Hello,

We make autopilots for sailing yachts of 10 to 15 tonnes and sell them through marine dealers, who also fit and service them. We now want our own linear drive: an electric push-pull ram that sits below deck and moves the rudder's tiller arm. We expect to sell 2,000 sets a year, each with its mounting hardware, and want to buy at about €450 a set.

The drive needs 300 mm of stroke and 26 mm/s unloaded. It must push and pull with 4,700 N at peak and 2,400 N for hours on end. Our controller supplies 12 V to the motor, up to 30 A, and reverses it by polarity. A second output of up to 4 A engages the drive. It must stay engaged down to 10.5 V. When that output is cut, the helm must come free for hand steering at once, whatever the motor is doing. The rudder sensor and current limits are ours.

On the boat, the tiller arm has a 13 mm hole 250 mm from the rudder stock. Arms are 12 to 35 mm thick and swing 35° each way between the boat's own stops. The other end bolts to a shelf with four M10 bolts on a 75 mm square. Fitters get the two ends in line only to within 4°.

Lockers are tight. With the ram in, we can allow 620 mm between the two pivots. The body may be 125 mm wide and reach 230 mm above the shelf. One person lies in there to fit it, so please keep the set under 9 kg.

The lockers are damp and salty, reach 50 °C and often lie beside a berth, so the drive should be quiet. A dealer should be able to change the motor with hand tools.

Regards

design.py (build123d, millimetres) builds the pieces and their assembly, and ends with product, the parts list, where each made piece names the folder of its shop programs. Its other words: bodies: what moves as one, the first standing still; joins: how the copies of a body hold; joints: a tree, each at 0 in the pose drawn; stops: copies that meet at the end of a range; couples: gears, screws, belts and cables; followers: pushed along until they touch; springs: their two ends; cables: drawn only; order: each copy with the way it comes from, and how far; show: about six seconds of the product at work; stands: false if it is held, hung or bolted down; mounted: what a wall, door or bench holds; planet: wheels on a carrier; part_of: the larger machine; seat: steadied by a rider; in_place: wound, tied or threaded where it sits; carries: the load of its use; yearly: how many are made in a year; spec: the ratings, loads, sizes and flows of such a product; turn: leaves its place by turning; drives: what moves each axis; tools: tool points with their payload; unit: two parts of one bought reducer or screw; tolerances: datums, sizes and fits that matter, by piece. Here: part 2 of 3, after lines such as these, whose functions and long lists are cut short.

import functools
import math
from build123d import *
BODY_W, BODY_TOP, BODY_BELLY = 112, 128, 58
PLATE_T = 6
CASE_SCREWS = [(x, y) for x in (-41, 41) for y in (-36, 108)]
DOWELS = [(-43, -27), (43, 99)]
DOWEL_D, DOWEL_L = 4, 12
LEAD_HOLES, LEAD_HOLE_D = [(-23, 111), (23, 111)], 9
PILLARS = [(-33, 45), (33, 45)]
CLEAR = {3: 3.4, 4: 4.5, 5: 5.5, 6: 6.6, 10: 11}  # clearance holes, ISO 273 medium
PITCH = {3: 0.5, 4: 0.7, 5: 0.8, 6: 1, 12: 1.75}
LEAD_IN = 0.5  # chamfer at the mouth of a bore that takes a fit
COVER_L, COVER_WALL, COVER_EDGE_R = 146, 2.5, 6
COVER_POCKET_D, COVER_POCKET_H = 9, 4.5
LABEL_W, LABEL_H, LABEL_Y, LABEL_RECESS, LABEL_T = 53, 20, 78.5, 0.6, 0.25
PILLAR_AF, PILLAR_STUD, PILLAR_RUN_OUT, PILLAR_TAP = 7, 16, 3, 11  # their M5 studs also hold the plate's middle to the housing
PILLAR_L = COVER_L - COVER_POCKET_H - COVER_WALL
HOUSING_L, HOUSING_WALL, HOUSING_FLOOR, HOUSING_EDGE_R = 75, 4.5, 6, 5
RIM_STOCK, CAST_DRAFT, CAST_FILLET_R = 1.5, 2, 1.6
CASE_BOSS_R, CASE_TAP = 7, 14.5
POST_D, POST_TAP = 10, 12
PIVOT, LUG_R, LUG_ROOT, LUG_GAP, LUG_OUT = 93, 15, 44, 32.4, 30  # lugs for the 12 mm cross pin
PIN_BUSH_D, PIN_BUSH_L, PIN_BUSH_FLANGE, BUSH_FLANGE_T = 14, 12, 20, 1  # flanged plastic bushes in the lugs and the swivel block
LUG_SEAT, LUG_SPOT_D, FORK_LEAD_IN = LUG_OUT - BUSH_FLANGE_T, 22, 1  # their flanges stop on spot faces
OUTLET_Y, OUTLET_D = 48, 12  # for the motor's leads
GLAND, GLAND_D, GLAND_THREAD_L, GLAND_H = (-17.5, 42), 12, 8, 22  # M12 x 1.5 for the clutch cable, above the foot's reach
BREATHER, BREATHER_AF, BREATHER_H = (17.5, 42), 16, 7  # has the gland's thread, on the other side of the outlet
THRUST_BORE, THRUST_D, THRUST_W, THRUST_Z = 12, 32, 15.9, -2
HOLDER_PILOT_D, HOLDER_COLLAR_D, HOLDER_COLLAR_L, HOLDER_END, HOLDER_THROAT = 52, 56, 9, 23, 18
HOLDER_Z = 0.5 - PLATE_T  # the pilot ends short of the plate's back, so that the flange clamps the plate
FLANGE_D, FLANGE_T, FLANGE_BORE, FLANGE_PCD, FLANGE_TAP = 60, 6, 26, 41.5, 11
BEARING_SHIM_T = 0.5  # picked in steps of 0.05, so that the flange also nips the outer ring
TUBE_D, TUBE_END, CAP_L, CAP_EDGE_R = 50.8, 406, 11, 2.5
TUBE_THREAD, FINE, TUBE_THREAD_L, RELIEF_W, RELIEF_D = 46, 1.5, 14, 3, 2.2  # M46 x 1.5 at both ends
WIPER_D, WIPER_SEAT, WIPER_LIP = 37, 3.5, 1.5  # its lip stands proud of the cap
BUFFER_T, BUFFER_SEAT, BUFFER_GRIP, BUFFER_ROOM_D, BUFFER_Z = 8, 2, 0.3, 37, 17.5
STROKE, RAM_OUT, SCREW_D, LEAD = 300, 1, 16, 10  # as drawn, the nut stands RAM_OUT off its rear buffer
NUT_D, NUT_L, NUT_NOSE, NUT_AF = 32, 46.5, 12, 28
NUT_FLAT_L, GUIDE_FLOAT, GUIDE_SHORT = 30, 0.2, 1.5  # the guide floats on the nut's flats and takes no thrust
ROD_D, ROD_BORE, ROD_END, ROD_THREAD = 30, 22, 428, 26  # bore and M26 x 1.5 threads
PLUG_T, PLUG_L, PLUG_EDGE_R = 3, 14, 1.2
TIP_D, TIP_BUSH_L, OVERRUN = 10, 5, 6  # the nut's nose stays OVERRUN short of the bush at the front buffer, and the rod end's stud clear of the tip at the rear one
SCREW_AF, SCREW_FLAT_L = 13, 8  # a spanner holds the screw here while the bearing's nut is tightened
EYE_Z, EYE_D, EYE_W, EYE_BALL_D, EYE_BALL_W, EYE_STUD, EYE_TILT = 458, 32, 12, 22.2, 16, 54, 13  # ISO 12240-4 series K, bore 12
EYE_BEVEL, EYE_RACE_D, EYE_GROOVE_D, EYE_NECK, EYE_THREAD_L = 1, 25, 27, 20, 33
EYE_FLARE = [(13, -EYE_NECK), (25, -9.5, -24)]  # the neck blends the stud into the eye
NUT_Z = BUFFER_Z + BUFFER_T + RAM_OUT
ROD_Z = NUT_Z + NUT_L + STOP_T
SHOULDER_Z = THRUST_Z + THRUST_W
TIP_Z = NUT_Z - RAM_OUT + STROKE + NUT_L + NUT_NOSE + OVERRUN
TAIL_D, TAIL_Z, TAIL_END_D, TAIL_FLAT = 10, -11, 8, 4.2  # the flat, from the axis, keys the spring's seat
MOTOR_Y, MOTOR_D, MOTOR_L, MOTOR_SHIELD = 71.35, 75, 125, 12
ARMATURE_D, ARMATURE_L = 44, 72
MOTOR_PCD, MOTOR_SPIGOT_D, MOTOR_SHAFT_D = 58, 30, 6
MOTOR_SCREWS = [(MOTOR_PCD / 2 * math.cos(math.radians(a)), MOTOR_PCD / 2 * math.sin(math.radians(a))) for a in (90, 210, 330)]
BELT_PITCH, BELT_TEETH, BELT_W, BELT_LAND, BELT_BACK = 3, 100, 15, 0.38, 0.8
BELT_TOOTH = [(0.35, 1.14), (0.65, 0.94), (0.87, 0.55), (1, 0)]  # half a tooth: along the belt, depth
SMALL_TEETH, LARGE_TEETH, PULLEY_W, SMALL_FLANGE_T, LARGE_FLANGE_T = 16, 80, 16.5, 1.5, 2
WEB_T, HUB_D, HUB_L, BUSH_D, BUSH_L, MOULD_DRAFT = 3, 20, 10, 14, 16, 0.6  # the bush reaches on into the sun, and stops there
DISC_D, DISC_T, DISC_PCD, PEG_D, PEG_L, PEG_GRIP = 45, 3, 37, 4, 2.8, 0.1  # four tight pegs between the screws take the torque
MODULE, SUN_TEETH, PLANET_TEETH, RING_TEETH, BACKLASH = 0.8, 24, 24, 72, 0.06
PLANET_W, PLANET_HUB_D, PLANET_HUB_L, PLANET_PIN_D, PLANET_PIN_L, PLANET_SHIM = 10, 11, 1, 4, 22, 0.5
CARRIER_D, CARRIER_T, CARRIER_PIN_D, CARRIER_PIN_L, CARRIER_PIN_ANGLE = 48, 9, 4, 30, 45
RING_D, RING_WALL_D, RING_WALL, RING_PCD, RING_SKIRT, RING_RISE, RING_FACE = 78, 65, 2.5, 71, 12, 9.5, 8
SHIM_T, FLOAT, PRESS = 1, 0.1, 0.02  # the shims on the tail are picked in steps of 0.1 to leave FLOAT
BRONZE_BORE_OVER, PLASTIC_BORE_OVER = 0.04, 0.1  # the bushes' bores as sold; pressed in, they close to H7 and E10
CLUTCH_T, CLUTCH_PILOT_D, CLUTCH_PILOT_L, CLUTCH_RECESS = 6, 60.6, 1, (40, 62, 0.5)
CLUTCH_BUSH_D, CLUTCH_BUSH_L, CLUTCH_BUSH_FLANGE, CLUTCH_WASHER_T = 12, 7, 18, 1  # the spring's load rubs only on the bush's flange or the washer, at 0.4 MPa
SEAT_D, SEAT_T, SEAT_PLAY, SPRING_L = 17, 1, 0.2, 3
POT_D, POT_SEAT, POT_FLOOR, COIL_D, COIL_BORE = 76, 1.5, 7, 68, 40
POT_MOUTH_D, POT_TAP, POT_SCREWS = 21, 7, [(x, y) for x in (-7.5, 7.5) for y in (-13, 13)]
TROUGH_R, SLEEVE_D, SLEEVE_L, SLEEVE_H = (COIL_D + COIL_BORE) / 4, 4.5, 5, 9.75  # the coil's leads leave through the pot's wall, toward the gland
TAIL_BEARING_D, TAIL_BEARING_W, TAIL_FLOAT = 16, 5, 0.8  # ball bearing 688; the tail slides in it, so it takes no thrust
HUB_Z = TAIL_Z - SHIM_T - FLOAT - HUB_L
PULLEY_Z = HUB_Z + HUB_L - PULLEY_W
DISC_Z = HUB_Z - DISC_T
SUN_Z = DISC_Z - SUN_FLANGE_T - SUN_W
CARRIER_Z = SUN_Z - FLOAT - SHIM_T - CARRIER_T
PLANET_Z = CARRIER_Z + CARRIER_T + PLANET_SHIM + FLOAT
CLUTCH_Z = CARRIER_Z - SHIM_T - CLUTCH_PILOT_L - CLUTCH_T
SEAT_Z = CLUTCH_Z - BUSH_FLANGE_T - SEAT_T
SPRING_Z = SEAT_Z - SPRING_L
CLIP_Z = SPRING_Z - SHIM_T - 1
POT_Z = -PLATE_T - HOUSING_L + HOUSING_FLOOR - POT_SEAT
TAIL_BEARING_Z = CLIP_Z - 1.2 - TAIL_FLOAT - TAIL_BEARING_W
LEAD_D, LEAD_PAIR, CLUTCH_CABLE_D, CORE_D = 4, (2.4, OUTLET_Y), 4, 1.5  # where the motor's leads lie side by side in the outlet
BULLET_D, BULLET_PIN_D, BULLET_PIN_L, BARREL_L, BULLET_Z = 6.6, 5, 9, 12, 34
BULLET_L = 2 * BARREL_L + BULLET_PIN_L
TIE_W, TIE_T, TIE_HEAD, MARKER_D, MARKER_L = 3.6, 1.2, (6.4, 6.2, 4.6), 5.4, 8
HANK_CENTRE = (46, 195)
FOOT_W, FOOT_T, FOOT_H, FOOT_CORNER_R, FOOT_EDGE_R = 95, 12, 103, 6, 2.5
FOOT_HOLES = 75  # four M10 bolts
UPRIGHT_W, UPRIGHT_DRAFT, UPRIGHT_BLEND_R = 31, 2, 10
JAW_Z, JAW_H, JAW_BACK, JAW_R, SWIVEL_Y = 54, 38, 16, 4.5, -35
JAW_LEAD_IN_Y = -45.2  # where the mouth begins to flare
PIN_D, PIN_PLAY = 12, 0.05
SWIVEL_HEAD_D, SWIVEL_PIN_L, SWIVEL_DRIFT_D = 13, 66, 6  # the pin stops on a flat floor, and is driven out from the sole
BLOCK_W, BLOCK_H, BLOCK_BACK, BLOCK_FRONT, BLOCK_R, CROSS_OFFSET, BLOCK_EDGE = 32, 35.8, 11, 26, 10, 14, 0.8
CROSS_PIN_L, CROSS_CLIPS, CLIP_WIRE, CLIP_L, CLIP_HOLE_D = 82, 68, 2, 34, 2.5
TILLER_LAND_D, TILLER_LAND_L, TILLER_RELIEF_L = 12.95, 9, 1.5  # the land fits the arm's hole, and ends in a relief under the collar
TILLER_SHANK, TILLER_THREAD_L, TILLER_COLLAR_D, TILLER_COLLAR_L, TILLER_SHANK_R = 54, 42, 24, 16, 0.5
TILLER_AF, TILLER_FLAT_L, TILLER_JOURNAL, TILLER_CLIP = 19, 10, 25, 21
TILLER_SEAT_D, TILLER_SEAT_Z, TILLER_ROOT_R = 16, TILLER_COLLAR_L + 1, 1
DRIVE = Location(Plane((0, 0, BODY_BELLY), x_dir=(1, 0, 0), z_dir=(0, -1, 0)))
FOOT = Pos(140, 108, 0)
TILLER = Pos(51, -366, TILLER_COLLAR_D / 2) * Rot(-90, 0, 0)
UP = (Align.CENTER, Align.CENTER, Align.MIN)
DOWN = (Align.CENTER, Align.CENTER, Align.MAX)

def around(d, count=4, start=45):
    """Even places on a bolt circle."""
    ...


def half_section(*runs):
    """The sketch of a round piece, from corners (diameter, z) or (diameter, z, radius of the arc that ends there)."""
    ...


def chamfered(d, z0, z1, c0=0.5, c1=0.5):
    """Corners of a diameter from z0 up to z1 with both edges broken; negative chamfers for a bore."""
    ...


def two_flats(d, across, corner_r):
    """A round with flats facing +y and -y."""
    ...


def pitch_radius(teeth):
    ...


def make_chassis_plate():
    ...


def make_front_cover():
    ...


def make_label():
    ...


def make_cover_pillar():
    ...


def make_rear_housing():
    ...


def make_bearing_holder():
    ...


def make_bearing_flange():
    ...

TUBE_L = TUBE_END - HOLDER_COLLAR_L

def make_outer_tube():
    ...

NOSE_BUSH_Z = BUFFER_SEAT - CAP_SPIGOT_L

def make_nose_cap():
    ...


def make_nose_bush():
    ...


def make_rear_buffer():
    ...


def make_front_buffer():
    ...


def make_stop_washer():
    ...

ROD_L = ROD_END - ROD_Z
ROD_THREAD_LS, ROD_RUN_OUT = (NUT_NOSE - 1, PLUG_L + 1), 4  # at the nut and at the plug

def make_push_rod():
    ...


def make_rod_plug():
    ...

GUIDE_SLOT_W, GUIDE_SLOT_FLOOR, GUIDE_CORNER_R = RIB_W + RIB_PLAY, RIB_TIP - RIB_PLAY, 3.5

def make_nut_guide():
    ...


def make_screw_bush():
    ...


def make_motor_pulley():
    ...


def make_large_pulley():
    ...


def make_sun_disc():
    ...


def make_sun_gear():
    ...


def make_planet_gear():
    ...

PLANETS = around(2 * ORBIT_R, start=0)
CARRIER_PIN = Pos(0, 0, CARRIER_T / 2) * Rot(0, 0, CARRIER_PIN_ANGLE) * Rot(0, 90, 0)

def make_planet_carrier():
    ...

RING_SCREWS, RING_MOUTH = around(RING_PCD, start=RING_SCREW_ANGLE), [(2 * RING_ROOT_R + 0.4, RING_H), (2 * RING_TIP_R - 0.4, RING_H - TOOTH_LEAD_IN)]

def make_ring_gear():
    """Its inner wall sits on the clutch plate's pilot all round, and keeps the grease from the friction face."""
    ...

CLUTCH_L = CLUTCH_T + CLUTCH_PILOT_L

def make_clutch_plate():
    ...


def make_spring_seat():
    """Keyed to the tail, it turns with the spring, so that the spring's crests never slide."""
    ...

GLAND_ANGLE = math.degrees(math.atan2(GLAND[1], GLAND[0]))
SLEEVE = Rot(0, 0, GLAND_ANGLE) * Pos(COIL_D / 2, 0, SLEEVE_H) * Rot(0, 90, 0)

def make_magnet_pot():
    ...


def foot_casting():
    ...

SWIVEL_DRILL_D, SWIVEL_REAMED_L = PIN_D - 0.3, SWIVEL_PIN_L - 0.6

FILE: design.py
JAW_FLARE = [(JAW_LEAD_IN_Y - 2, JAW_Z - 2), (JAW_LEAD_IN_Y, JAW_Z), (JAW_LEAD_IN_Y, JAW_Z + JAW_H), (JAW_LEAD_IN_Y - 2, JAW_Z + JAW_H + 2)]


def make_mounting_foot():
    with BuildPart() as foot:
        add(foot_casting())
        Box(2 * FOOT_W, 2 * FOOT_W, 2 * RIM_STOCK, align=DOWN, mode=Mode.SUBTRACT)  # sole
        with BuildSketch(Plane.YZ):  # jaw
            with Locations((SWIVEL_Y + JAW_BACK, JAW_Z)):
                RectangleRounded(FOOT_W, JAW_H, JAW_R, align=(Align.MAX, Align.MIN))
            Polygon(*JAW_FLARE, align=None)
        extrude(amount=UPRIGHT_W, both=True, mode=Mode.SUBTRACT)
        with GridLocations(FOOT_HOLES, FOOT_HOLES, 2, 2):
            Hole(CLEAR[10] / 2)
        with Locations((0, SWIVEL_Y, FOOT_H)):
            CounterSinkHole(SWIVEL_HEAD_D / 2, SWIVEL_HEAD_D / 2 + 0.3, FOOT_H - JAW_Z - JAW_H + 1, 90)
            Hole(PIN_D / 2, SWIVEL_REAMED_L)
            Hole(SWIVEL_DRILL_D / 2, SWIVEL_PIN_L)
            Hole(SWIVEL_DRIFT_D / 2)
    return foot.part


def block_side():
    with BuildSketch(Plane.YZ, mode=Mode.PRIVATE) as side:
        with Locations((BLOCK_BACK, 0)):
            Rectangle(BLOCK_BACK + BLOCK_FRONT, BLOCK_H, align=(Align.MAX, Align.CENTER))
        fillet(side.vertices().group_by(Axis.X)[0], BLOCK_R)
        fillet(side.vertices().group_by(Axis.X)[-1], JAW_R + 0.5)
    return side.sketch


def make_swivel_block():
    with BuildPart() as block:
        extrude(block_side(), BLOCK_W / 2, both=True)
        chamfer([e for f in block.faces().filter_by(Axis.X) for e in f.edges()], BLOCK_EDGE)
        with Locations(*[Rot(turn, 0, 0) * Pos(0, 0, BLOCK_H / 2) for turn in (0, 180)]):
            CounterSinkHole(PIN_BUSH_D / 2, PIN_BUSH_D / 2 + LEAD_IN, BLOCK_H / 2, 90)
        with Locations(*[Pos(side * BLOCK_W / 2, -CROSS_OFFSET, 0) * Rot(0, side * 90, 0) for side in (-1, 1)]):
            CounterSinkHole(PIN_D / 2, PIN_D / 2 + LEAD_IN, BLOCK_W / 2, 90)
    return block.part


SWIVEL_HEAD_L = FOOT_H - JAW_Z - JAW_H - 0.5
SWIVEL_PIN = [*chamfered(PIN_D - PIN_PLAY, -SWIVEL_PIN_L, -SWIVEL_HEAD_L, 1, 0), *chamfered(SWIVEL_HEAD_D + 0.04, -SWIVEL_HEAD_L, 0, 0.3, 0.4)]


def make_swivel_pin():
    with BuildPart() as pin:
        revolve(half_section([(0, -SWIVEL_PIN_L)], SWIVEL_PIN, [(3, 0), (0, -1.5)]), Axis.Z)
    return pin.part


CROSS_PIN = chamfered(PIN_D - PIN_PLAY, -CROSS_PIN_L / 2, CROSS_PIN_L / 2, 1, 1)


def make_cross_pin():
    with BuildPart() as pin:
        revolve(half_section([(0, -CROSS_PIN_L / 2)], CROSS_PIN, [(0, CROSS_PIN_L / 2)]), Axis.Z)
        with Locations(*[Pos(0, 0, side * CROSS_CLIPS / 2) * Rot(0, 90, 0) for side in (-1, 1)]):
            Hole(CLIP_HOLE_D / 2)
    return pin.part


TILLER_L = TILLER_SEAT_Z + TILLER_JOURNAL
TILLER_LOWER = [
    *chamfered(12, -TILLER_SHANK, -TILLER_LAND_L, 1.2, 0), *chamfered(TILLER_LAND_D, -TILLER_LAND_L, -TILLER_RELIEF_L, 0.3, 0), (12, -TILLER_RELIEF_L),
    (12, -TILLER_SHANK_R), (12 + 2 * TILLER_SHANK_R, 0, -TILLER_SHANK_R), (TILLER_COLLAR_D - 1, 0), (TILLER_COLLAR_D, 0.5)]
TILLER_UPPER = [
    (TILLER_COLLAR_D, TILLER_COLLAR_L - 0.5), (TILLER_COLLAR_D - 1, TILLER_COLLAR_L), (TILLER_SEAT_D + 2, TILLER_COLLAR_L), (TILLER_SEAT_D, TILLER_SEAT_Z),
    (PIN_D - PIN_PLAY + 2 * TILLER_ROOT_R, TILLER_SEAT_Z), (PIN_D - PIN_PLAY, TILLER_SEAT_Z + TILLER_ROOT_R, -TILLER_ROOT_R), *chamfered(PIN_D - PIN_PLAY, TILLER_SEAT_Z, TILLER_L, 0, 1)[1:]]


def make_tiller_pin():
    with BuildPart() as pin:
        revolve(half_section([(0, -TILLER_SHANK)], TILLER_LOWER, TILLER_UPPER, [(0, TILLER_L)]), Axis.Z)
        with Locations(*[(side * (TILLER_AF / 2 + 5), 0, TILLER_COLLAR_L - TILLER_FLAT_L) for side in (-1, 1)]):  # spanner flats
            Box(10, TILLER_COLLAR_D, TILLER_FLAT_L, align=UP, mode=Mode.SUBTRACT)
        with Locations(Pos(0, 0, TILLER_SEAT_Z + TILLER_CLIP) * Rot(0, 90, 0)):
            Hole(CLIP_HOLE_D / 2)
    return pin.part


# ---------------------------------------------------------------- bought parts

def make_ring(bore, d, length):
    """A washer, shim, bush or bearing ring, standing on z = 0."""
    with BuildPart() as ring:
        Cylinder(d / 2, length, align=UP)
        Hole(bore / 2)
    return ring.part


def make_flanged_bush(bore, d, length, flange):
    """The flange stands on z = 0, and the body goes down into its seat."""
    with BuildPart() as bush:
        revolve(half_section(chamfered(d + 2 * PRESS, BUSH_FLANGE_T - length, 0, 0.5, 0), chamfered(flange, 0, BUSH_FLANGE_T, 0, 0.2), chamfered(bore + PLASTIC_BORE_OVER, BUSH_FLANGE_T - length, BUSH_FLANGE_T, 0, -0.3)[::-1]), Axis.Z)
    return bush.part


def make_pulley_bush():
    with BuildPart() as bush:
        revolve(half_section(chamfered(BUSH_D + 2 * PRESS, -BUSH_L, 0, 0.4, 0.4), chamfered(TAIL_D + BRONZE_BORE_OVER, -BUSH_L, 0, -0.3, -0.3)[::-1]), Axis.Z)
    return bush.part


def make_cap_screw(d, length, head_d, key):
    with BuildPart() as screw:
        revolve(half_section([(0, -length)], chamfered(d, -length, 0, 0.1 * d, 0), chamfered(head_d, 0, d, 0, 0.09 * d), [(0, d)]), Axis.Z)
        with BuildSketch(Plane.XY.offset(d)):
            RegularPolygon(key / 2, 6, major_radius=False)
        extrude(amount=-0.55 * d, mode=Mode.SUBTRACT)
    return screw.part


def make_countersunk_screw(d, length, key):
    with BuildPart() as screw:
        revolve(half_section([(0, -length)], chamfered(d, -length, -0.62 * d, 0.1 * d, 0), [(2.24 * d, 0), (0, 0)]), Axis.Z)
        with BuildSketch():
            RegularPolygon(key / 2, 6, major_radius=False)
        extrude(amount=-0.44 * d, mode=Mode.SUBTRACT)
    return screw.part


def make_pan_screw(d, length, head_d, point):
    with BuildPart() as screw:
        revolve(half_section([(0, -length), (d - 2 * min(point, 1.15), -length), (d, point - length), (d, 0), (head_d, 0), (head_d, 1.1), (3.2, 2.4, 1.6), (0, 2.4)]), Axis.Z)
        with BuildSketch(Plane.XY.offset(2.4)):  # cross recess
            Rectangle(2.8, 0.6)
            Rectangle(0.6, 2.8)
        extrude(amount=-1.4, mode=Mode.SUBTRACT)
    return screw.part


def make_m12_nut(height, insert=0):
    with BuildPart() as nut:
        with BuildSketch():
            RegularPolygon(9, 6, major_radius=False)
        extrude(amount=height)
        revolve(half_section([(0, 0)], chamfered(21, 0, height, 1.5, 1.5), [(0, height)]), Axis.Z, mode=Mode.INTERSECT)
        if insert:
            revolve(half_section([(0, height), (17, height), (17, height + insert - 1.3), (14.4, height + insert, 1.3), (0, height + insert)]), Axis.Z)
        Hole(6)
    return nut.part


LOCK_NUT_L = 7.6


def make_lock_nut():
    """Slotted round nut M12 x 1 with a nylon insert; its bearing face stands on z = 0."""
    with BuildPart() as nut:
        revolve(half_section([(THRUST_BORE, 0), (18, 0), (21, 1), (21, 5.6), (18, 5.6), (18, LOCK_NUT_L - 0.6), (16.8, LOCK_NUT_L), (THRUST_BORE, LOCK_NUT_L)]), Axis.Z)
        with PolarLocations(21 / 2, 4):
            Box(2.8, 3, LOCK_NUT_L, align=UP, mode=Mode.SUBTRACT)
    return nut.part


def make_dowel(d, length):
    with BuildPart() as dowel:
        revolve(half_section([(0, 0)], chamfered(d, 0, length, 0.4, 0.4), [(0, length)]), Axis.Z)
    return dowel.part


def make_spring_pin():
    with BuildPart() as pin:
        Cylinder(CARRIER_PIN_D / 2, CARRIER_PIN_L, align=DOWN)
        chamfer(pin.edges().filter_by(GeomType.CIRCLE), 0.75, 0.4)
        Hole(CARRIER_PIN_D / 2 - 0.8)
        with Locations((0, -CARRIER_PIN_D / 2, 0)):
            Box(0.48, CARRIER_PIN_D, CARRIER_PIN_L, align=DOWN, mode=Mode.SUBTRACT)
    return pin.part


def make_circlip():
    """DIN 471 10 x 1, in a groove of 9.6."""
    with BuildPart() as clip:
        with BuildSketch():
            with Locations((0, 0.35)):
                Circle(6.25)
            with Locations((-2.7, -2.9), (2.7, -2.9)):
                Rectangle(3, 8, align=(Align.CENTER, Align.MAX))
            Circle(8.1, mode=Mode.INTERSECT)
            Circle(4.8, mode=Mode.SUBTRACT)
            Rectangle(2.4, 12, align=(Align.CENTER, Align.MAX), mode=Mode.SUBTRACT)
            with Locations((-2.7, -6), (2.7, -6)):
                Circle(0.75, mode=Mode.SUBTRACT)
        extrude(amount=1)
    return clip.part


def make_r_clip():
    """Fitted on a 12 mm pin along z, its straight leg on the x axis and its loop toward -x."""
    grip, loop, bend, y = (PIN_D + CLIP_WIRE) / 2 + 0.05, 2.6 * CLIP_WIRE, 2 * CLIP_WIRE, 3.4 * CLIP_WIRE
    x = math.sqrt((grip + bend) ** 2 - y ** 2)
    back = -x - math.sqrt((bend + loop) ** 2 - (y - loop) ** 2)
    f, g, tip = loop / (loop + bend), grip / (grip + bend), CLIP_L + back - loop + 4
    with BuildPart() as clip:
        with BuildLine() as wire:
            Line((tip, 0), (back, 0))
            a = TangentArc((back, 0), (back + f * (-x - back), loop + f * (y - loop)), tangent=(-1, 0))
            b = TangentArc(a @ 1, (-g * x, g * y), tangent=a % 1)
            c = TangentArc(b @ 1, (g * x, g * y), tangent=b % 1)
            TangentArc(c @ 1, (x + 0.77 * bend, y - 0.64 * bend), tangent=c % 1)
        with BuildSketch(Plane((tip, 0, 0), z_dir=(-1, 0, 0))):
            Circle(CLIP_WIRE / 2)
        sweep(path=wire.line)
    return clip.part


def make_grommet(hole, leads, panel):
    """The panel lies from z = 0 up; a lead is gripped at each x of leads."""
    lip = hole + 2
    with BuildPart() as grommet:
        revolve(half_section([(0, -2)], chamfered(lip, -2, 0, 0.8, 0), chamfered(hole, 0, panel, 0, 0), chamfered(lip, panel, panel + 2, 0, 0.8), [(0, panel + 2)]), Axis.Z)
        with Locations(*[(x, 0) for x in leads]):
            Hole(LEAD_D / 2)
    return grommet.part


def make_gland():
    """Drawn tight on the clutch cable; its hexagon stands on z = 0."""
    with BuildPart() as gland:
        with BuildSketch():
            RegularPolygon(15 / 2, 6, major_radius=False)
        extrude(amount=3.5)
        revolve(half_section([(0, -GLAND_THREAD_L)], chamfered(GLAND_D, -GLAND_THREAD_L, 5.5, 0.7, 0), [(16.8, 5.5), (16.8, 16), (12, GLAND_H, 8), (0, GLAND_H)]), Axis.Z)
        Hole(CLUTCH_CABLE_D / 2)
    return gland.part


def make_breather():
    """Its hexagon stands on z = 0, and the membrane lies in it."""
    with BuildPart() as breather:
        with BuildSketch():
            RegularPolygon(BREATHER_AF / 2, 6, major_radius=False)
        extrude(amount=BREATHER_H)
        revolve(half_section([(0, -GLAND_THREAD_L)], chamfered(GLAND_D, -GLAND_THREAD_L, 0, 0.7, 0), [(0, 0)]), Axis.Z)
        with Locations((0, 0, -GLAND_THREAD_L)):
            Cylinder(2.5, GLAND_THREAD_L + 3, align=UP, mode=Mode.SUBTRACT)
    return breather.part


def make_lead_plug():
    """Its pin points up from z = 0."""
    with BuildPart() as plug:
        revolve(half_section([(0, -2), (LEAD_D, -2), (LEAD_D, -BARREL_L)], chamfered(BULLET_D, -BARREL_L, 0, 0.3, 0.4), chamfered(BULLET_PIN_D, 0, BULLET_PIN_L, 0, 1), [(0, BULLET_PIN_L)]), Axis.Z)
    return plug.part


def make_lead_socket():
    """Its mouth lies on z = 0."""
    top, web = BULLET_PIN_L + BARREL_L, BULLET_PIN_L + 2
    with BuildPart() as socket:
        revolve(half_section([(0, web - 1)], chamfered(BULLET_PIN_D, 0, web - 1, -0.4, 0)[::-1], chamfered(BULLET_D + 0.8, 0, top, 0.3, 0.7), [(LEAD_D, top), (LEAD_D, web), (0, web)]), Axis.Z)
    return socket.part


def make_cable_tie():
    """Drawn tight round both motor leads, which run along y; its tail is cut off."""
    r, (head_l, head_w, head_h) = LEAD_PAIR[0] + LEAD_D / 2, TIE_HEAD
    with BuildPart() as tie:
        with Locations((-r - TIE_T / 2, 0, -r - head_h / 2)):
            Box(head_l, head_w, head_h)
            fillet(tie.edges().filter_by(Axis.Z), head_l / 5)
            fillet(tie.faces().sort_by(Axis.Z)[0].edges(), TIE_T / 3)
            Box(2 * TIE_T, TIE_W + 0.6, head_h, mode=Mode.SUBTRACT)
            Box(TIE_T, TIE_W, head_h)
        with BuildSketch(Plane.XZ):
            for size, mode in ((r + TIE_T, Mode.ADD), (r, Mode.SUBTRACT)):
                Circle(size, mode=mode)
                Rectangle(size, size, align=(Align.MAX, Align.MAX), mode=mode)
        extrude(amount=TIE_W / 2, both=True)
    return tie.part


def make_wiper():
    tip = WIPER_SEAT + WIPER_LIP
    with BuildPart() as wiper:
        revolve(half_section([
            (ROD_D + 2, 0), (WIPER_D + 3 * PRESS, 0), (WIPER_D + 3 * PRESS, WIPER_SEAT), (WIPER_D - 1, WIPER_SEAT), (WIPER_D - 1 - 2 * WIPER_LIP, tip, WIPER_LIP),
            (ROD_D - 0.4, tip), (ROD_D + 0.6, WIPER_SEAT)]), Axis.Z)
    return wiper.part


def make_ball_screw():
    """Bought with its ends machined; z = 0 is the shoulder at the thrust bearing."""
    tail, tip, clip, end = (z - SHOULDER_Z for z in (TAIL_Z, TIP_Z, CLIP_Z, TAIL_BEARING_Z))
    tip_clip, journal = tip + TIP_BUSH_L, end + TAIL_BEARING_W + TAIL_FLOAT
    with BuildPart() as screw:
        revolve(half_section(
            [(0, end + 2.5), (3, end)], chamfered(TAIL_END_D - 0.01, end, journal, 0.5, 0), chamfered(TAIL_D - 0.03, journal, clip - 0.1, 0.2, 0),
            chamfered(9.6, clip - 0.1, clip + 1, 0, 0), chamfered(TAIL_D - 0.03, clip + 1, tail, 0, 0), chamfered(THRUST_BORE, tail, 0, 0.3, 0),
            chamfered(SCREW_D, 0, tip, 0.2, 0.8), chamfered(TIP_D - 0.03, tip, tip_clip, 0, 0), chamfered(9.6, tip_clip, tip_clip + 1.1, 0, 0),
            chamfered(TIP_D - 0.03, tip_clip + 1.1, tip_clip + 3, 0, 0.5), [(0, tip_clip + 3)]), Axis.Z)
        with Locations(Pos(0, 0, CARRIER_Z - SHOULDER_Z) * CARRIER_PIN):
            Hole(CARRIER_PIN_D / 2)
        with Locations((0, -TAIL_FLAT, end)):  # flat for the spring's seat
            Box(TAIL_D, TAIL_D, CLUTCH_Z - SHOULDER_Z - end, align=(Align.CENTER, Align.MAX, Align.MIN), mode=Mode.SUBTRACT)
        with Locations(*[(0, side * (SCREW_AF + SCREW_D) / 2, tip) for side in (-1, 1)]):  # spanner flats
            Box(SCREW_D, SCREW_D, SCREW_FLAT_L, align=DOWN, mode=Mode.SUBTRACT)
    return screw.part


def make_ball_nut():
    with BuildPart() as nut:
        Cylinder(NUT_D / 2, NUT_L - NUT_FLAT_L, align=UP)
        extrude(Pos(0, 0, NUT_L - NUT_FLAT_L) * two_flats(NUT_D, NUT_AF, GUIDE_CORNER_R), NUT_FLAT_L)
        revolve(half_section([(0, NUT_L)], chamfered(ROD_THREAD, NUT_L, NUT_L + NUT_NOSE, 0, 1), [(0, NUT_L + NUT_NOSE)]), Axis.Z)
        Hole(SCREW_D / 2 + 0.02)
    return nut.part


def make_rod_end_body():
    """The ball's centre is the origin, its bore lies along x and the stud points to -z."""
    with BuildPart() as body:
        Sphere(EYE_D / 2, rotation=(0, 90, 0))
        revolve(half_section([(0, -EYE_NECK)], EYE_FLARE, [(0, EYE_FLARE[-1][1])]), Axis.Z)
        Box(EYE_W, 2 * EYE_D, 2 * EYE_D, mode=Mode.INTERSECT)
        revolve(half_section([(0, -EYE_STUD)], chamfered(12, -EYE_STUD, -EYE_NECK, 1.2, 0.5), [(0, -EYE_NECK)]), Axis.Z)
        with Locations(*[Pos(side * EYE_W / 2, 0, 0) * Rot(0, side * 90, 0) for side in (-1, 1)]):
            Cylinder(EYE_RACE_D / 2, 0.6, align=DOWN, mode=Mode.SUBTRACT)  # the race lies a little below the faces
            Torus(EYE_GROOVE_D / 2, 0.4, mode=Mode.SUBTRACT)  # and is staked in by a groove
        Sphere(EYE_BALL_D / 2 + 0.03, rotation=(0, 90, 0), mode=Mode.SUBTRACT)
    return body.part


def make_rod_end_ball():
    with BuildPart() as ball:
        Sphere(EYE_BALL_D / 2, rotation=(0, 90, 0))
        Box(EYE_BALL_W, EYE_D, EYE_D, mode=Mode.INTERSECT)
        with Locations(*[Pos(side * EYE_BALL_W / 2, 0, 0) * Rot(0, side * 90, 0) for side in (-1, 1)]):
            CounterSinkHole(PIN_D / 2, PIN_D / 2 + EYE_BEVEL, EYE_BALL_W / 2, 90)
    return ball.part


MOTOR_OUTLET = (4, MOTOR_D / 2 + 2.5, MOTOR_L - 20)  # where each lead leaves: aside, up, along


def make_motor_can():
    with BuildPart() as can:
        revolve(half_section([(0, MOTOR_SHIELD)], chamfered(MOTOR_D - 0.6, MOTOR_SHIELD, MOTOR_L - 20, 0, 0), chamfered(MOTOR_D, MOTOR_L - 20, MOTOR_L - 3, 0, 2), chamfered(28, MOTOR_L - 3, MOTOR_L, 0, 1), [(0, MOTOR_L)]), Axis.Z)
        with Locations((0, MOTOR_OUTLET[1] - 2, MOTOR_OUTLET[2])):  # lead outlet
            Box(16, 10, 12, align=UP)
        with Locations((0, 0, MOTOR_L - 12)):  # brush caps
            Cylinder(6, MOTOR_D + 4, rotation=(0, 90, 0))
        with Locations(*[(x, y, MOTOR_L - 3) for x, y in around(MOTOR_PCD, 2)]):  # heads of the tie bolts
            Cylinder(3.5, 2.5, align=UP)
        with Locations((0, 0, MOTOR_SHIELD)):
            Cylinder(ARMATURE_D / 2 + 0.7, ARMATURE_L + 20, align=UP, mode=Mode.SUBTRACT)
            Cylinder(MOTOR_SHAFT_D / 2 + 0.03, MOTOR_L - MOTOR_SHIELD - 8, align=UP, mode=Mode.SUBTRACT)
    return can.part


def make_motor_shield():
    with BuildPart() as shield:
        revolve(half_section(chamfered(MOTOR_SPIGOT_D, -3, 0, 0.5, 0), chamfered(MOTOR_D, 0, MOTOR_SHIELD, 0.5, 0), chamfered(MOTOR_SHAFT_D + 0.06, -3, MOTOR_SHIELD, 0, 0)[::-1]), Axis.Z)
        with Locations(*MOTOR_SCREWS):
            Cylinder(3, MOTOR_SHIELD - 1, align=UP, mode=Mode.SUBTRACT)
    return shield.part


SMALL_PULLEY_Z = PULLEY_Z + PULLEY_W - 0.3  # its free end, toward the plate


def make_motor_rotor():
    with BuildPart() as rotor:
        tip, end = SMALL_PULLEY_Z - PULLEY_W - SMALL_FLANGE_T, MOTOR_L - 8.1
        revolve(half_section([(0, tip)], chamfered(MOTOR_SHAFT_D, tip, end, 0.4, 0), [(0, end)]), Axis.Z)
        with Locations((0, 0, MOTOR_SHIELD + 3)):
            Cylinder(ARMATURE_D / 2, ARMATURE_L, align=UP)
            Cylinder(10, ARMATURE_L + 15, align=UP)  # commutator
    return rotor.part


def make_belt():
    large, small = pitch_radius(LARGE_TEETH), pitch_radius(SMALL_TEETH)
    lean = math.asin((large - small) / MOTOR_Y)
    wrap, run = large * (math.pi / 2 + lean), MOTOR_Y * math.cos(lean)
    half = wrap + run + small * (math.pi / 2 - lean)

    def place(s, out):
        """The point s along the pitch line from under the large pulley, and so far outside it."""
        side, s = (1, s) if 0 <= s <= half else (-1, min(abs(s), 2 * half - s))
        if s < wrap:
            return side * (large + out) * math.sin(s / large), -(large + out) * math.cos(s / large)
        if s < wrap + run:
            return side * ((large + out) * math.cos(lean) - (s - wrap) * math.sin(lean)), (large + out) * math.sin(lean) + (s - wrap) * math.cos(lean)
        return side * (small + out) * math.sin((half - s) / small), MOTOR_Y + (small + out) * math.cos((half - s) / small)

    tooth = [(-u, depth) for u, depth in BELT_TOOTH[::-1]] + BELT_TOOTH
    with BuildPart() as belt:
        with BuildSketch():
            with BuildLine():
                ThreePointArc(*(place(s, BELT_BACK) for s in (-wrap, 0, wrap)))
                Line(place(wrap, BELT_BACK), place(wrap + run, BELT_BACK))
                ThreePointArc(*(place(s, BELT_BACK) for s in (wrap + run, half, -wrap - run)))
                Line(place(-wrap - run, BELT_BACK), place(-wrap, BELT_BACK))
            make_face()
            add(Face(Wire.make_polygon([place(k * 2 * half / BELT_TEETH + u, -BELT_LAND - depth) for k in range(BELT_TEETH) for u, depth in tooth])), mode=Mode.SUBTRACT)
        extrude(amount=BELT_W)
    return belt.part


# ---------------------------------------------------------------- places

def at(z, x=0, y=0):
    """A place in the drive, facing the rod's tip."""
    return DRIVE * Pos(x, y, z)


def behind(z, x=0, y=0):
    """A place in the drive, facing the rear."""
    return at(z, x, y) * Rot(180, 0, 0)


def point(place, x=0, y=0, z=0):
    return [round(v, 3) for v in (place * Pos(x, y, z)).position]


BACK_Z = -PLATE_T - HOUSING_L
SWIVEL = FOOT * Pos(0, SWIVEL_Y, JAW_Z + JAW_H / 2)
CROSS = SWIVEL * Pos(0, -CROSS_OFFSET, 0) * Rot(0, 90, 0) * Rot(0, 0, -35)
BULLETS = [behind(BULLET_Z + BULLET_L - BARREL_L, *LEAD_HOLES[0]), at(BULLET_Z + BARREL_L, *LEAD_HOLES[1])]  # opposite ways round, so that they can't be swapped
TIE_ZS = BACK_Z + HOUSING_FLOOR + 2.1 + TIE_HEAD[1] / 2, BACK_Z - 2.1 - TIE_HEAD[1] / 2  # either side of the outlet, against pull and push
MARKERS = [Pos(60, 129, 11) * Rot(0, 0, 30) * Rot(0, 90, 0), Pos(54, 100, MARKER_D / 2) * Rot(0, 0, 45) * Rot(0, 90, 0)]

if __name__ == "__main__":
    m6_washer, m12_washer, shim = make_ring(6.4, 12, 1.6), make_ring(13, 24, 2.5), make_ring(TAIL_D, 16, SHIM_T)
    circlip, r_clip, planet, pillar = make_circlip(), make_r_clip(), make_planet_gear(), make_cover_pillar()
    pin_bush = make_flanged_bush(PIN_D, PIN_BUSH_D, PIN_BUSH_L, PIN_BUSH_FLANGE)
    assembly = Compound(children=[
        at(0) * make_chassis_plate(),  # Chassis plate-1
        at(-PLATE_T) * make_rear_housing(),  # Rear housing-1
        at(0) * make_front_cover(),  # Front cover-1
        at(COVER_L - LABEL_RECESS, 0, LABEL_Y) * make_label(),  # Label-1
        *[at(0, x, y) * pillar for x, y in PILLARS],  # Cover pillar
        *[at(COVER_L - COVER_POCKET_H, x, y) * make_cap_screw(4, 12, 7, 3) for x, y in PILLARS],  # Cover screw
        *[at(0, x, y) * m6_washer for x, y in CASE_SCREWS],  # Housing washer
        *[at(1.6, x, y) * make_cap_screw(6, 20, 10, 5) for x, y in CASE_SCREWS],  # Housing screw
        *[at(-DOWEL_L, x, y) * make_dowel(DOWEL_D, DOWEL_L) for x, y in DOWELS],  # Housing dowel
        *[at(-PLATE_T - PIVOT, side * LUG_SEAT) * Rot(0, side * 90, 0) * pin_bush for side in (-1, 1)],  # Lug bush
        *[at(-PLATE_T, x, y) * make_grommet(LEAD_HOLE_D, [0], PLATE_T) for x, y in LEAD_HOLES],  # Plate grommet

        at(BACK_Z, 0, OUTLET_Y) * make_grommet(OUTLET_D, [-LEAD_PAIR[0], LEAD_PAIR[0]], HOUSING_FLOOR),  # Outlet grommet-1
        *[at(z, 0, OUTLET_Y) * Rot(90, 0, 0) * Rot(0, 180, 0) * make_cable_tie() for z in TIE_ZS],  # Cable tie
        behind(BACK_Z, *GLAND) * make_gland(),  # Cable gland-1
        behind(BACK_Z, *BREATHER) * Rot(0, 0, 30) * make_breather(),  # Breather-1
        *[place * make_lead_plug() for place in BULLETS],  # Lead plug
        *[place * make_lead_socket() for place in BULLETS],  # Lead socket
        *[place * make_ring(LEAD_D, MARKER_D, MARKER_L) for place in MARKERS],  # Lead marker
        at(0) * make_bearing_holder(),  # Bearing holder-1
        at(-PLATE_T - FLANGE_T) * make_bearing_flange(),  # Bearing flange-1
        *[behind(-PLATE_T - FLANGE_T, x, y) * make_countersunk_screw(5, 16, 3) for x, y in around(FLANGE_PCD, start=0)],  # Flange screw
        at(THRUST_Z) * make_ring(19, THRUST_D, THRUST_W),  # Thrust bearing outer ring-1
        at(THRUST_Z) * make_ring(THRUST_BORE, 18.9, THRUST_W),  # Thrust bearing inner ring-1
        behind(THRUST_Z) * make_ring(22, THRUST_D - 0.1, BEARING_SHIM_T),  # Bearing shim-1
        behind(THRUST_Z) * make_lock_nut(),  # Bearing lock nut-1
        at(BUFFER_Z) * make_rear_buffer(),  # Rear buffer-1
        at(HOLDER_COLLAR_L) * make_outer_tube(),  # Outer tube-1
        at(TUBE_END) * make_nose_cap(),  # Nose cap-1
        at(TUBE_END + NOSE_BUSH_Z) * make_nose_bush(),  # Nose bush-1
        behind(TUBE_END + NOSE_BUSH_Z) * make_front_buffer(),  # Front buffer-1
        at(TUBE_END + CAP_L - WIPER_SEAT) * make_wiper(),  # Rod wiper-1
        at(SHOULDER_Z) * make_ball_screw(),  # Ball screw-1
        at(NUT_Z) * make_ball_nut(),  # Ball nut-1
        at(NUT_Z + GUIDE_SHORT) * make_nut_guide(),  # Nut guide-1
        at(NUT_Z + NUT_L) * make_stop_washer(),  # Stop washer-1
        at(TIP_Z) * make_screw_bush(),  # Screw bush-1
        *[at(z) * circlip for z in (TIP_Z + TIP_BUSH_L, CLIP_Z)],  # Circlip
        at(ROD_Z) * make_push_rod(),  # Push rod-1
        at(ROD_END) * make_rod_plug(),  # Rod plug-1
        at(ROD_END + PLUG_T) * Rot(0, 0, 30) * make_m12_nut(6),  # Rod end nut-1
        at(EYE_Z) * make_rod_end_body(),  # Rod end body-1
        at(EYE_Z) * make_rod_end_ball(),  # Rod end ball-1
        at(0, 0, MOTOR_Y) * make_motor_can(),  # Motor can-1
        at(0, 0, MOTOR_Y) * make_motor_shield(),  # Motor end shield-1
        at(0, 0, MOTOR_Y) * make_motor_rotor(),  # Motor rotor-1
        *[behind(-PLATE_T, x, MOTOR_Y + y) * m6_washer for x, y in MOTOR_SCREWS],  # Motor washer
        *[behind(-PLATE_T - 1.6, x, MOTOR_Y + y) * make_cap_screw(6, 16, 10, 5) for x, y in MOTOR_SCREWS],  # Motor screw
        behind(SMALL_PULLEY_Z, 0, MOTOR_Y) * make_motor_pulley(),  # Motor pulley-1
        at(PULLEY_Z + 0.6) * make_belt(),  # Belt-1
        at(PULLEY_Z) * make_large_pulley(),  # Large pulley-1
        at(HUB_Z + HUB_L) * make_pulley_bush(),  # Pulley bush-1
        at(DISC_Z) * make_sun_disc(),  # Sun disc-1
        *[behind(DISC_Z, x, y) * make_pan_screw(2.9, 9.5, 5.5, 2.3) for x, y in around(DISC_PCD)],  # Disc screw
        at(SUN_Z) * make_sun_gear(),  # Sun gear-1
        *[at(PLANET_Z, x, y) * Rot(0, 0, 180 / PLANET_TEETH) * planet for x, y in PLANETS],  # Planet gear
        *[at(CARRIER_Z + CARRIER_T, x, y) * make_ring(PLANET_PIN_D, 8, PLANET_SHIM) for x, y in PLANETS],  # Planet washer
        *[at(CARRIER_Z, x, y) * make_dowel(PLANET_PIN_D, PLANET_PIN_L) for x, y in PLANETS],  # Planet pin
        at(CARRIER_Z) * make_planet_carrier(),  # Planet carrier-1
        at(CARRIER_Z) * CARRIER_PIN * Pos(0, 0, CARRIER_PIN_L / 2) * make_spring_pin(),  # Carrier pin-1
        *[at(z) * shim for z in (TAIL_Z - SHIM_T, CARRIER_Z + CARRIER_T, CARRIER_Z - SHIM_T, CLIP_Z + 1)],  # Shaft spacer
        at(CLUTCH_Z + CLUTCH_T) * make_ring_gear(),  # Ring gear-1
        *[at(CLUTCH_Z + CLUTCH_T + RING_SKIRT, x, y) * make_pan_screw(3, 16, 5.6, 0.35) for x, y in RING_SCREWS],  # Ring screw
        at(CLUTCH_Z) * make_clutch_plate(),  # Clutch plate-1
        behind(CLUTCH_Z) * make_flanged_bush(TAIL_D, CLUTCH_BUSH_D, CLUTCH_BUSH_L, CLUTCH_BUSH_FLANGE),  # Clutch bush-1
        behind(CLUTCH_Z + CLUTCH_L) * make_ring(TAIL_D + 0.1, CLUTCH_BUSH_FLANGE, CLUTCH_WASHER_T),  # Clutch washer-1
        at(SEAT_Z) * make_spring_seat(),  # Spring seat-1
        at(SPRING_Z) * make_ring(11, 15.4, SPRING_L),  # Release spring-1
        at(POT_Z) * make_magnet_pot(),  # Magnet pot-1
        at(POT_Z + POT_FLOOR) * make_ring(COIL_BORE + 0.2, COIL_D - 0.2, 8),  # Clutch coil-1
        at(POT_Z) * SLEEVE * make_ring(2 * CORE_D + 0.2, SLEEVE_D + 0.3, SLEEVE_L),  # Coil lead grommet-1
        *[behind(BACK_Z, x, y) * make_countersunk_screw(4, 10, 2.5) for x, y in POT_SCREWS],  # Magnet screw
        at(TAIL_BEARING_Z) * make_ring(10.7, TAIL_BEARING_D, TAIL_BEARING_W),  # Tail bearing outer ring-1
        at(TAIL_BEARING_Z) * make_ring(TAIL_END_D, 10.6, TAIL_BEARING_W),  # Tail bearing inner ring-1
        FOOT * make_mounting_foot(),  # Mounting foot-1
        SWIVEL * make_swivel_block(),  # Swivel block-1
        *[SWIVEL * Rot(turn, 0, 0) * Pos(0, 0, BLOCK_H / 2) * pin_bush for turn in (0, 180)],  # Block bush
        FOOT * Pos(0, SWIVEL_Y, FOOT_H) * make_swivel_pin(),  # Swivel pin-1
        CROSS * make_cross_pin(),  # Cross pin-1
        *[CROSS * Pos(0, 0, side * (LUG_OUT + 1) - 0.5) * make_ring(PIN_D, 18, 1) for side in (-1, 1)],  # Cross pin washer
        *[CROSS * Pos(0, 0, side * CROSS_CLIPS / 2) * Rot(0, 90 - side * 90, 0) * r_clip for side in (-1, 1)],  # Cross pin clip
        TILLER * make_tiller_pin(),  # Tiller pin-1
        *[TILLER * Pos(0, 0, z) * m12_washer for z in (-23, TILLER_SEAT_Z + TILLER_ROOT_R / 2)],  # Tiller washer
        TILLER * Pos(0, 0, 14.4 - TILLER_SHANK) * Rot(180, 0, 15) * make_m12_nut(10.8, 3.6),  # Tiller nut-1
        TILLER * Pos(0, 0, TILLER_SEAT_Z + TILLER_CLIP) * Rot(0, 0, 180) * r_clip,  # Tiller clip-1
    ])


def made(name, material, finish, **more):
    return {name: {"folder": name.lower().replace(" ", "_"), "material": material, "finish": finish, **more}}


def bought(name, what, finish="stainless steel", **more):
    return {name: {"bought": what, "finish": finish, **more}}


def thread(male, d, pitch, z0, z1, x=0, y=0):
    return {"male": male, "d": d, "pitch": pitch, "from": [x, y, z0], "to": [x, y, z1]}


def copies(name, count):
    return [f"{name}-{k + 1}" for k in range(count)]


def put(names, way, travel, **more):
    return {"put": [names] if isinstance(names, str) else names, "from": way, "travel": travel, **more}


FRONT, REAR, ABOVE = [0, -1, 0], [0, 1, 0], [0, 0, 1]
RIGHT, LEFT = [1, 0, 0], [-1, 0, 0]
ALUMINIUM, STAINLESS, ACETAL, BRASS = "aluminium 6061-T6", "stainless steel 316", "acetal (POM)", "brass C360"
MOTOR = "brushed permanent-magnet DC motor 75 x 125, 12 V 120 W, 3200 rpm, knurled 6 mm shaft, 0.3 N m lasting, 0.6 N m peak"
BALL_SCREW = "ball screw 16 x 10 with round nut, ends machined, 10.8 kN"
THRUST_BEARING = "double-row angular contact ball bearing 3201-2RS, 12 x 32 x 15.9, 10 kN"
ROD_END_UNIT = "stainless rod end M12, male, bore 12, 19 kN"
BULLET_PAIR = "insulated crimp bullet connector, 5 mm plug and socket, for 4 to 6 mm2, 48 A"
PIN_BUSH, BEARING_PLASTIC = "flanged plain bush 12 x 14 x 12, flange 20, plastic, bore E10 when pressed in", "filled pa6 with solid lubricant"
THRUST = 4700
CARRIER_RATIO = RING_TEETH / SUN_TEETH + 1
SWIVEL_SWING = round(2 * math.degrees(math.atan(BLOCK_W / 2 / BLOCK_BACK)) - 90, 1)
PIN_FLOAT = LUG_OUT + 0.5 - BLOCK_W / 2


def inside(way):
    return [["frame", point(DRIVE, *p), [d[0], -d[2], d[1]]] for p, d in way]


def heading(place):
    """Where a place's z axis points."""
    return [round(v, 4) for v in Plane(place).z_dir]


def aside(y, top, bottom):
    """Out to the left over the lug and down beside it, clear of the foot's place, then back along the floor."""
    return [["frame", [-LUG_OUT, y, top], [-1, 0, 0]], ["frame", [-2 * LUG_OUT, y, BODY_BELLY], [0, 0, -1]], ["frame", [-LUG_OUT, y, bottom], [1, 0, 0]]]


def hank(d, radius, z, turns):
    """A tail that lies coiled on the floor."""
    turn = [(math.cos(math.radians(90 * k)), math.sin(math.radians(90 * k))) for k in range(4 * turns + 1)]
    return [["frame", [round(HANK_CENTRE[0] + radius * c), round(HANK_CENTRE[1] + radius * s), round(z + (d + 0.3) * k / 4, 1)], [round(-s), round(c), 0]] for k, (c, s) in enumerate(turn)]


def motor_tail(side, finish):
    """From the motor to its connector."""
    (x, y), (out, up, along), rear = LEAD_HOLES[1], MOTOR_OUTLET, (0, 0, -1)
    way = [((side * out, MOTOR_Y + up, along), rear), *[((side * x, y, BULLET_Z + BULLET_L - z), rear) for z in (0, BARREL_L - 2)]]
    return {"d": LEAD_D, "finish": finish, "through": inside(way)}


def motor_lead(side, finish, behind_lugs, landing, marker, tail):
    """From its connector through its grommet in the plate, taut down the housing's slope, and out to the floor."""
    (x, y), rear = LEAD_HOLES[1], (0, 0, -1)
    way = [
        *[((side * x, y, z), rear) for z in (BULLET_Z + BARREL_L - 2, -PLATE_T - 1)],
        ((side * 16, 92, -32), (-side * 0.2, -0.75, -0.65)), *[((side * LEAD_PAIR[0], LEAD_PAIR[1], z), rear) for z in TIE_ZS]]
    marked = [["frame", point(marker, z=z), heading(marker)] for z in (0, MARKER_L)]
    return {"d": LEAD_D, "finish": finish, "through": [*inside(way), *aside(behind_lugs, BODY_BELLY + OUTLET_Y, landing[2]), ["frame", landing, [1, 0, -0.05]], *marked, *tail]}


def coil_lead(side, finish):
    """One core of the clutch cable, from the coil through its sleeve into the gland."""
    sleeve, gland = at(POT_Z) * SLEEVE, at(BACK_Z + GLAND_THREAD_L, *GLAND) * Rot(0, 0, GLAND_ANGLE)
    return {"d": CORE_D, "finish": finish, "through": [
        *[["frame", point(sleeve, 0, side * CORE_D / 2, z), heading(sleeve)] for z in (0, SLEEVE_L)], *[["frame", point(gland, 0, side * CORE_D / 2, -z), REAR] for z in (0, 3)]]}


product = {
    "name": "Autopilot linear drive, 12 V, 300 mm stroke",
    "yearly": 2000,
    "pieces": {
        **made("Chassis plate", ALUMINIUM, "aluminium"),
        # Housing and foot are heat treated to T6 by the foundry, as their casting steps order it
        **made("Rear housing", "aluminium A356", "#2a2928 paint", threads=[
            *[thread(False, d, PITCH[d], -depth, 0, x, y) for d, depth, places in ((6, CASE_TAP, CASE_SCREWS), (5, POST_TAP, PILLARS)) for x, y in places],
            *[thread(False, GLAND_D, FINE, -HOUSING_L, HOUSING_FLOOR - HOUSING_L, x, y) for x, y in (GLAND, BREATHER)]]),
        **made("Front cover", "ABS", "#262628 plastic"),
        **made("Label", "PC", "#1c1c1e plastic"),
        **made("Cover pillar", BRASS, "brass", threads=[thread(True, 5, PITCH[5], -PILLAR_STUD, -PILLAR_RUN_OUT), thread(False, 4, PITCH[4], PILLAR_L - PILLAR_TAP, PILLAR_L)]),
        **made("Bearing holder", ALUMINIUM, "aluminium", threads=[thread(True, TUBE_THREAD, FINE, HOLDER_COLLAR_L + RELIEF_W, HOLDER_END), *[thread(False, 5, PITCH[5], HOLDER_Z, HOLDER_Z + FLANGE_TAP, x, y) for x, y in around(FLANGE_PCD, start=0)]]),
        **made("Bearing flange", ALUMINIUM, "aluminium"),
        **made("Outer tube", "aluminium 6063-T6", "black anodised", threads=[thread(False, TUBE_THREAD, FINE, z, z + TUBE_THREAD_L + 1) for z in (0, TUBE_L - TUBE_THREAD_L - 1)]),
        **made("Nose cap", ALUMINIUM, "black anodised", threads=[thread(True, TUBE_THREAD, FINE, -TUBE_THREAD_L, -RELIEF_W)]),
        **made("Nose bush", ACETAL, "black plastic"),
        **made("Rear buffer", "TPU", "black rubber"),
        **made("Front buffer", "TPU", "black rubber"),
        **made("Stop washer", "structural steel S355", "zinc steel"),
        **made("Push rod", ALUMINIUM, "black anodised", threads=[thread(False, ROD_THREAD, FINE, 0, ROD_THREAD_LS[0]), thread(False, ROD_THREAD, FINE, ROD_L - ROD_THREAD_LS[1], ROD_L)]),
        **made("Rod plug", ALUMINIUM, "black anodised", threads=[thread(True, ROD_THREAD, FINE, -PLUG_L, -RELIEF_W), thread(False, 12, PITCH[12], -PLUG_L, PLUG_T)]),
        **made("Nut guide", ACETAL, "white plastic"),
        **made("Screw bush", ACETAL, "white plastic"),
        **made("Motor pulley", "sintered steel", "blackened steel"),
        **made("Large pulley", "PA6-GF30", "#232325 plastic"),
        **made("Sun disc", ACETAL, "white plastic"),
        **made("Sun gear", "sintered steel", "grey steel"),
        **made("Planet gear", BRASS, "brass"),
        **made("Planet carrier", BRASS, "brass"),
        **made("Ring gear", ACETAL, "black plastic"),
        **made("Clutch plate", "free-cutting steel 11SMnPb30", "blackened steel", threads=[thread(False, 3, PITCH[3], 0, CLUTCH_T, x, y) for x, y in RING_SCREWS]),
        **made("Spring seat", "stainless steel 304", "stainless steel"),
        **made("Magnet pot", "free-cutting steel 11SMnPb30", "blackened steel", threads=[thread(False, 4, PITCH[4], 0, POT_TAP, x, y) for x, y in POT_SCREWS]),
        **made("Mounting foot", "aluminium A356", "#262626 paint"),
        **made("Swivel block", ALUMINIUM, "aluminium"),
        # Swivel and cross pin are turned from cold-drawn bar that yields at 450 MPa, the tiller pin from strain-hardened bar that yields at 720, as their plans order it
        **made("Swivel pin", STAINLESS, "stainless steel"),
        **made("Cross pin", STAINLESS, "stainless steel"),
        **made("Tiller pin", "stainless steel XM-19", "stainless steel", threads=[thread(True, 12, PITCH[12], -TILLER_SHANK, TILLER_THREAD_L - TILLER_SHANK)]),
        **bought("Motor can", MOTOR, "black paint", material="steel", grams=1420),
        **bought("Motor end shield", MOTOR, "aluminium", material="aluminium", grams=130, threads=[thread(False, 6, 1, 0, MOTOR_SHIELD - 1, x, y) for x, y in MOTOR_SCREWS]),
        **bought("Motor rotor", MOTOR, "bright steel", material="steel", grams=650),
        **bought("Ball screw", BALL_SCREW, "bright steel", material="bearing steel", grams=590, threads=[thread(True, 12, 1, TAIL_Z - SHOULDER_Z, THRUST_Z + 1 - SHOULDER_Z)]),
        **bought("Ball nut", BALL_SCREW, "grey steel", material="bearing steel", grams=210, threads=[thread(True, ROD_THREAD, FINE, NUT_L, NUT_L + NUT_NOSE)]),
        **bought("Thrust bearing outer ring", THRUST_BEARING, "bright steel", material="bearing steel", grams=38),
        **bought("Thrust bearing inner ring", THRUST_BEARING, "bright steel", material="bearing steel", grams=20),
        **bought("Tail bearing outer ring", "BEARING 688", "bright steel"),
        **bought("Tail bearing inner ring", "BEARING 688", "bright steel"),
        **bought("Rod end body", ROD_END_UNIT, material="stainless steel", grams=62, threads=[thread(True, 12, PITCH[12], -EYE_STUD, EYE_THREAD_L - EYE_STUD)]),
        **bought("Rod end ball", ROD_END_UNIT, "chrome", material="stainless steel", grams=26),
        **bought("Belt", "timing belt round-tooth 3 mm, 15 wide, endless, 300 long, 100 teeth", "black rubber", material="rubber", grams=9.9, flexible=True),
        **bought("Clutch coil", "potted magnet coil 68 x 40 x 8, 420 turns of 0.45 mm wire, 7.7 ohm, 12 V 19 W, class F, with two-core cable", "#d9b9a8 plastic", material="copper", grams=110),
        **bought("Pulley bush", "sintered bronze bush 10 x 14 x 16, oil filled, bore E7, outside r7", "bronze", material="sintered bronze", grams=8),
        **bought("Clutch bush", "flanged plain bush 10 x 12 x 7, flange 18, plastic, bore E10 when pressed in", "yellow plastic", material=BEARING_PLASTIC, grams=0.56),
        **bought("Clutch washer", "plain thrust washer 10 x 18 x 1, plastic, dry running", "yellow plastic", material=BEARING_PLASTIC, grams=0.25),
        **bought("Lug bush", PIN_BUSH, "dark grey plastic", material=BEARING_PLASTIC, grams=0.94),
        **bought("Block bush", PIN_BUSH, "dark grey plastic", material=BEARING_PLASTIC, grams=0.94),
        **bought("Rod wiper", "rod wiper 30 x 37 x 5, NBR in a steel case", "black rubber", material="rubber NBR", grams=5),
        **bought("Plate grommet", "rubber grommet for a 9 mm hole, gripping a 4 mm lead, 6 mm panel", "black rubber", material="rubber", grams=0.6),
        **bought("Outlet grommet", "two-hole rubber grommet for a 12 mm hole, gripping 4 mm leads, 6 mm panel", "black rubber", material="rubber", grams=1),
        **bought("Coil lead grommet", "rubber cable sleeve 3.2 x 4.8 x 5", "black rubber", material="rubber", grams=0.06),
        **bought("Cable gland", "GLAND M12", "black plastic"),
        **bought("Breather", "membrane vent M12 x 1.5, plastic, with seal, 1.5 l/min at 70 mbar", "black plastic", material="pa66", grams=2.5, threads=[thread(True, GLAND_D, FINE, -GLAND_THREAD_L, 0)]),
        **bought("Cable tie", "cable tie 3.6 x 140, nylon, 180 N", "black plastic", material="pa66", grams=0.71, flexible=True),
        **bought("Lead plug", BULLET_PAIR, "yellow plastic", material="brass", grams=1.3),
        **bought("Lead socket", BULLET_PAIR, "yellow plastic", material="brass", grams=1.7),
        **bought("Lead marker", "cable marker sleeve for 4 mm wire", "white plastic", material="PVC", grams=0.1),
        # The spring presses with 43 N open and 50 N shut; it is drawn as its envelope
        **bought("Release spring", "three-turn wave spring 11 x 15.4, free length 5.4, solid 0.9, 18 N/mm", "bright steel", material="stainless spring steel 301", grams=0.5),
        **bought("Shaft spacer", "shim ring 10 x 16 x 1, steel, DIN 988", "steel", material="steel", grams=0.96),
        **bought("Bearing shim", "shim ring 22 x 32 x 0.5, steel, DIN 988", "steel", material="steel", grams=1.7),
        **bought("Planet washer", "shim ring 4 x 8 x 0.5, steel, DIN 988", "steel", material="steel", grams=0.15),
        **bought("Cross pin washer", "shim ring 12 x 18 x 1, blackened stainless A2, DIN 988", "blackened steel", material="stainless steel", grams=1.1),
        **bought("Circlip", "shaft circlip DIN 471 10 x 1, groove 9.6 x 1.1", "blackened spring steel", material="spring steel", grams=0.43),
        **bought("Carrier pin", "slotted spring pin ISO 8752 4 x 30, heavy duty, 11.24 kN", "oiled spring steel", material="spring steel", grams=1.8),
        **bought("Cross pin clip", "R-clip 2 mm, for 12 mm pin, stainless A4", material="stainless spring steel 301", grams=2.3),
        **bought("Tiller clip", "R-clip 2 mm, for 12 mm pin, stainless A4", material="stainless spring steel 301", grams=2.3),
        **bought("Planet pin", "hardened dowel pin 4 m6 x 22, steel, ISO 8734", "ground steel", material="hardened steel, 60 HRC", grams=2.15),
        **bought("Bearing lock nut", "self-locking slotted round nut GUK M12 x 1, nylon insert", "zinc steel", material="steel", grams=10, threads=[thread(False, THRUST_BORE, 1, 0, LOCK_NUT_L)]),
        **bought("Housing dowel", "ISO2338 4x12"),
        **bought("Cover screw", "ISO4762 M4x12"), **bought("Housing screw", "ISO4762 M6x20"), **bought("Motor screw", "ISO4762 M6x16"),
        **bought("Flange screw", "ISO10642 M5x16"), **bought("Magnet screw", "ISO10642 M4x10"),
        **bought("Ring screw", "ISO7045 M3x16"), **bought("Disc screw", "TAPPING 2.9x9.5"),
        **bought("Housing washer", "ISO7089 M6"), **bought("Motor washer", "ISO7089 M6"), **bought("Tiller washer", "ISO7089 M12"),
        **bought("Rod end nut", "ISO4035 M12"), **bought("Tiller nut", "ISO7040 M12"),
    },
    "bodies": {
        "frame": ["Chassis plate-1"],  # with the foot and the tiller pin, which lie apart from the drive as delivered
        "ram": ["Ball nut-1", "Nut guide-1", "Stop washer-1", "Push rod-1", "Rod plug-1", "Rod end nut-1", "Rod end body-1"],
        "eye": ["Rod end ball-1"],
        "screw": ["Ball screw-1", "Thrust bearing inner ring-1", "Bearing lock nut-1", "Screw bush-1", "Planet carrier-1", "Carrier pin-1", "Tail bearing inner ring-1", "Release spring-1",
                  *copies("Circlip", 2), *copies("Planet pin", 4), *copies("Planet washer", 4), *copies("Shaft spacer", 4)],
        "seat": ["Spring seat-1"],
        **{f"planet {k + 1}": [name] for k, name in enumerate(copies("Planet gear", 4))},
        "sun": ["Large pulley-1", "Pulley bush-1", "Sun disc-1", "Sun gear-1", *copies("Disc screw", 4)],
        "rotor": ["Motor rotor-1", "Motor pulley-1"],
        "ring": ["Clutch plate-1", "Clutch bush-1", "Clutch washer-1", "Ring gear-1", *copies("Ring screw", 4)],
        "block": ["Swivel block-1", *copies("Block bush", 2)],
        "pin": ["Cross pin-1", *copies("Cross pin washer", 2), *copies("Cross pin clip", 2)],
    },
    # Threads in metal are locked with a removable compound, except at the cover screws, the rod end and the tiller nut
    # The motor's shaft and the swivel pin's head are knurled where they are pressed, and drawn plain
    # A silane-modified polymer sealant closes the plate's rim on both sides, the cover's collar on the tube, and the heads of the cover and magnet screws; no silicone, as its vapour fouls the motor's brushes
    "joins": [
        ["Label-1", "Front cover-1", "glue"], ["Clutch coil-1", "Magnet pot-1", "glue"], ["Coil lead grommet-1", "Magnet pot-1", "press"],
        ["Rear buffer-1", "Bearing holder-1", "press"], ["Front buffer-1", "Nose cap-1", "press"],
        ["Sun disc-1", "Large pulley-1", "press"], ["Sun gear-1", "Sun disc-1", "press"], ["Pulley bush-1", "Sun gear-1", "press"],
        ["Nose bush-1", "Nose cap-1", "snap"], ["Rod wiper-1", "Nose cap-1", "press"],
        ["Motor pulley-1", "Motor rotor-1", "press"], ["Pulley bush-1", "Large pulley-1", "press"], ["Clutch bush-1", "Clutch plate-1", "press"],
        ["Tail bearing outer ring-1", "Magnet pot-1", "press"], ["Carrier pin-1", "Planet carrier-1", "press"], ["Swivel pin-1", "Mounting foot-1", "press"],
        *[[name, "Planet carrier-1", "press"] for name in copies("Planet pin", 4)],
        *[[name, "Chassis plate-1", "press"] for name in copies("Housing dowel", 2)],
        *[[name, "Rear housing-1", "press"] for name in copies("Lug bush", 2)],
        *[[name, "Swivel block-1", "press"] for name in copies("Block bush", 2)],
        *[[name, "Chassis plate-1", "snap"] for name in copies("Plate grommet", 2)], ["Outlet grommet-1", "Rear housing-1", "snap"],
        *[[name, "Ball screw-1", "snap"] for name in copies("Circlip", 2)],
        *[[name, "Cross pin-1", "snap"] for name in copies("Cross pin clip", 2)], ["Tiller clip-1", "Tiller pin-1", "snap"],
    ],
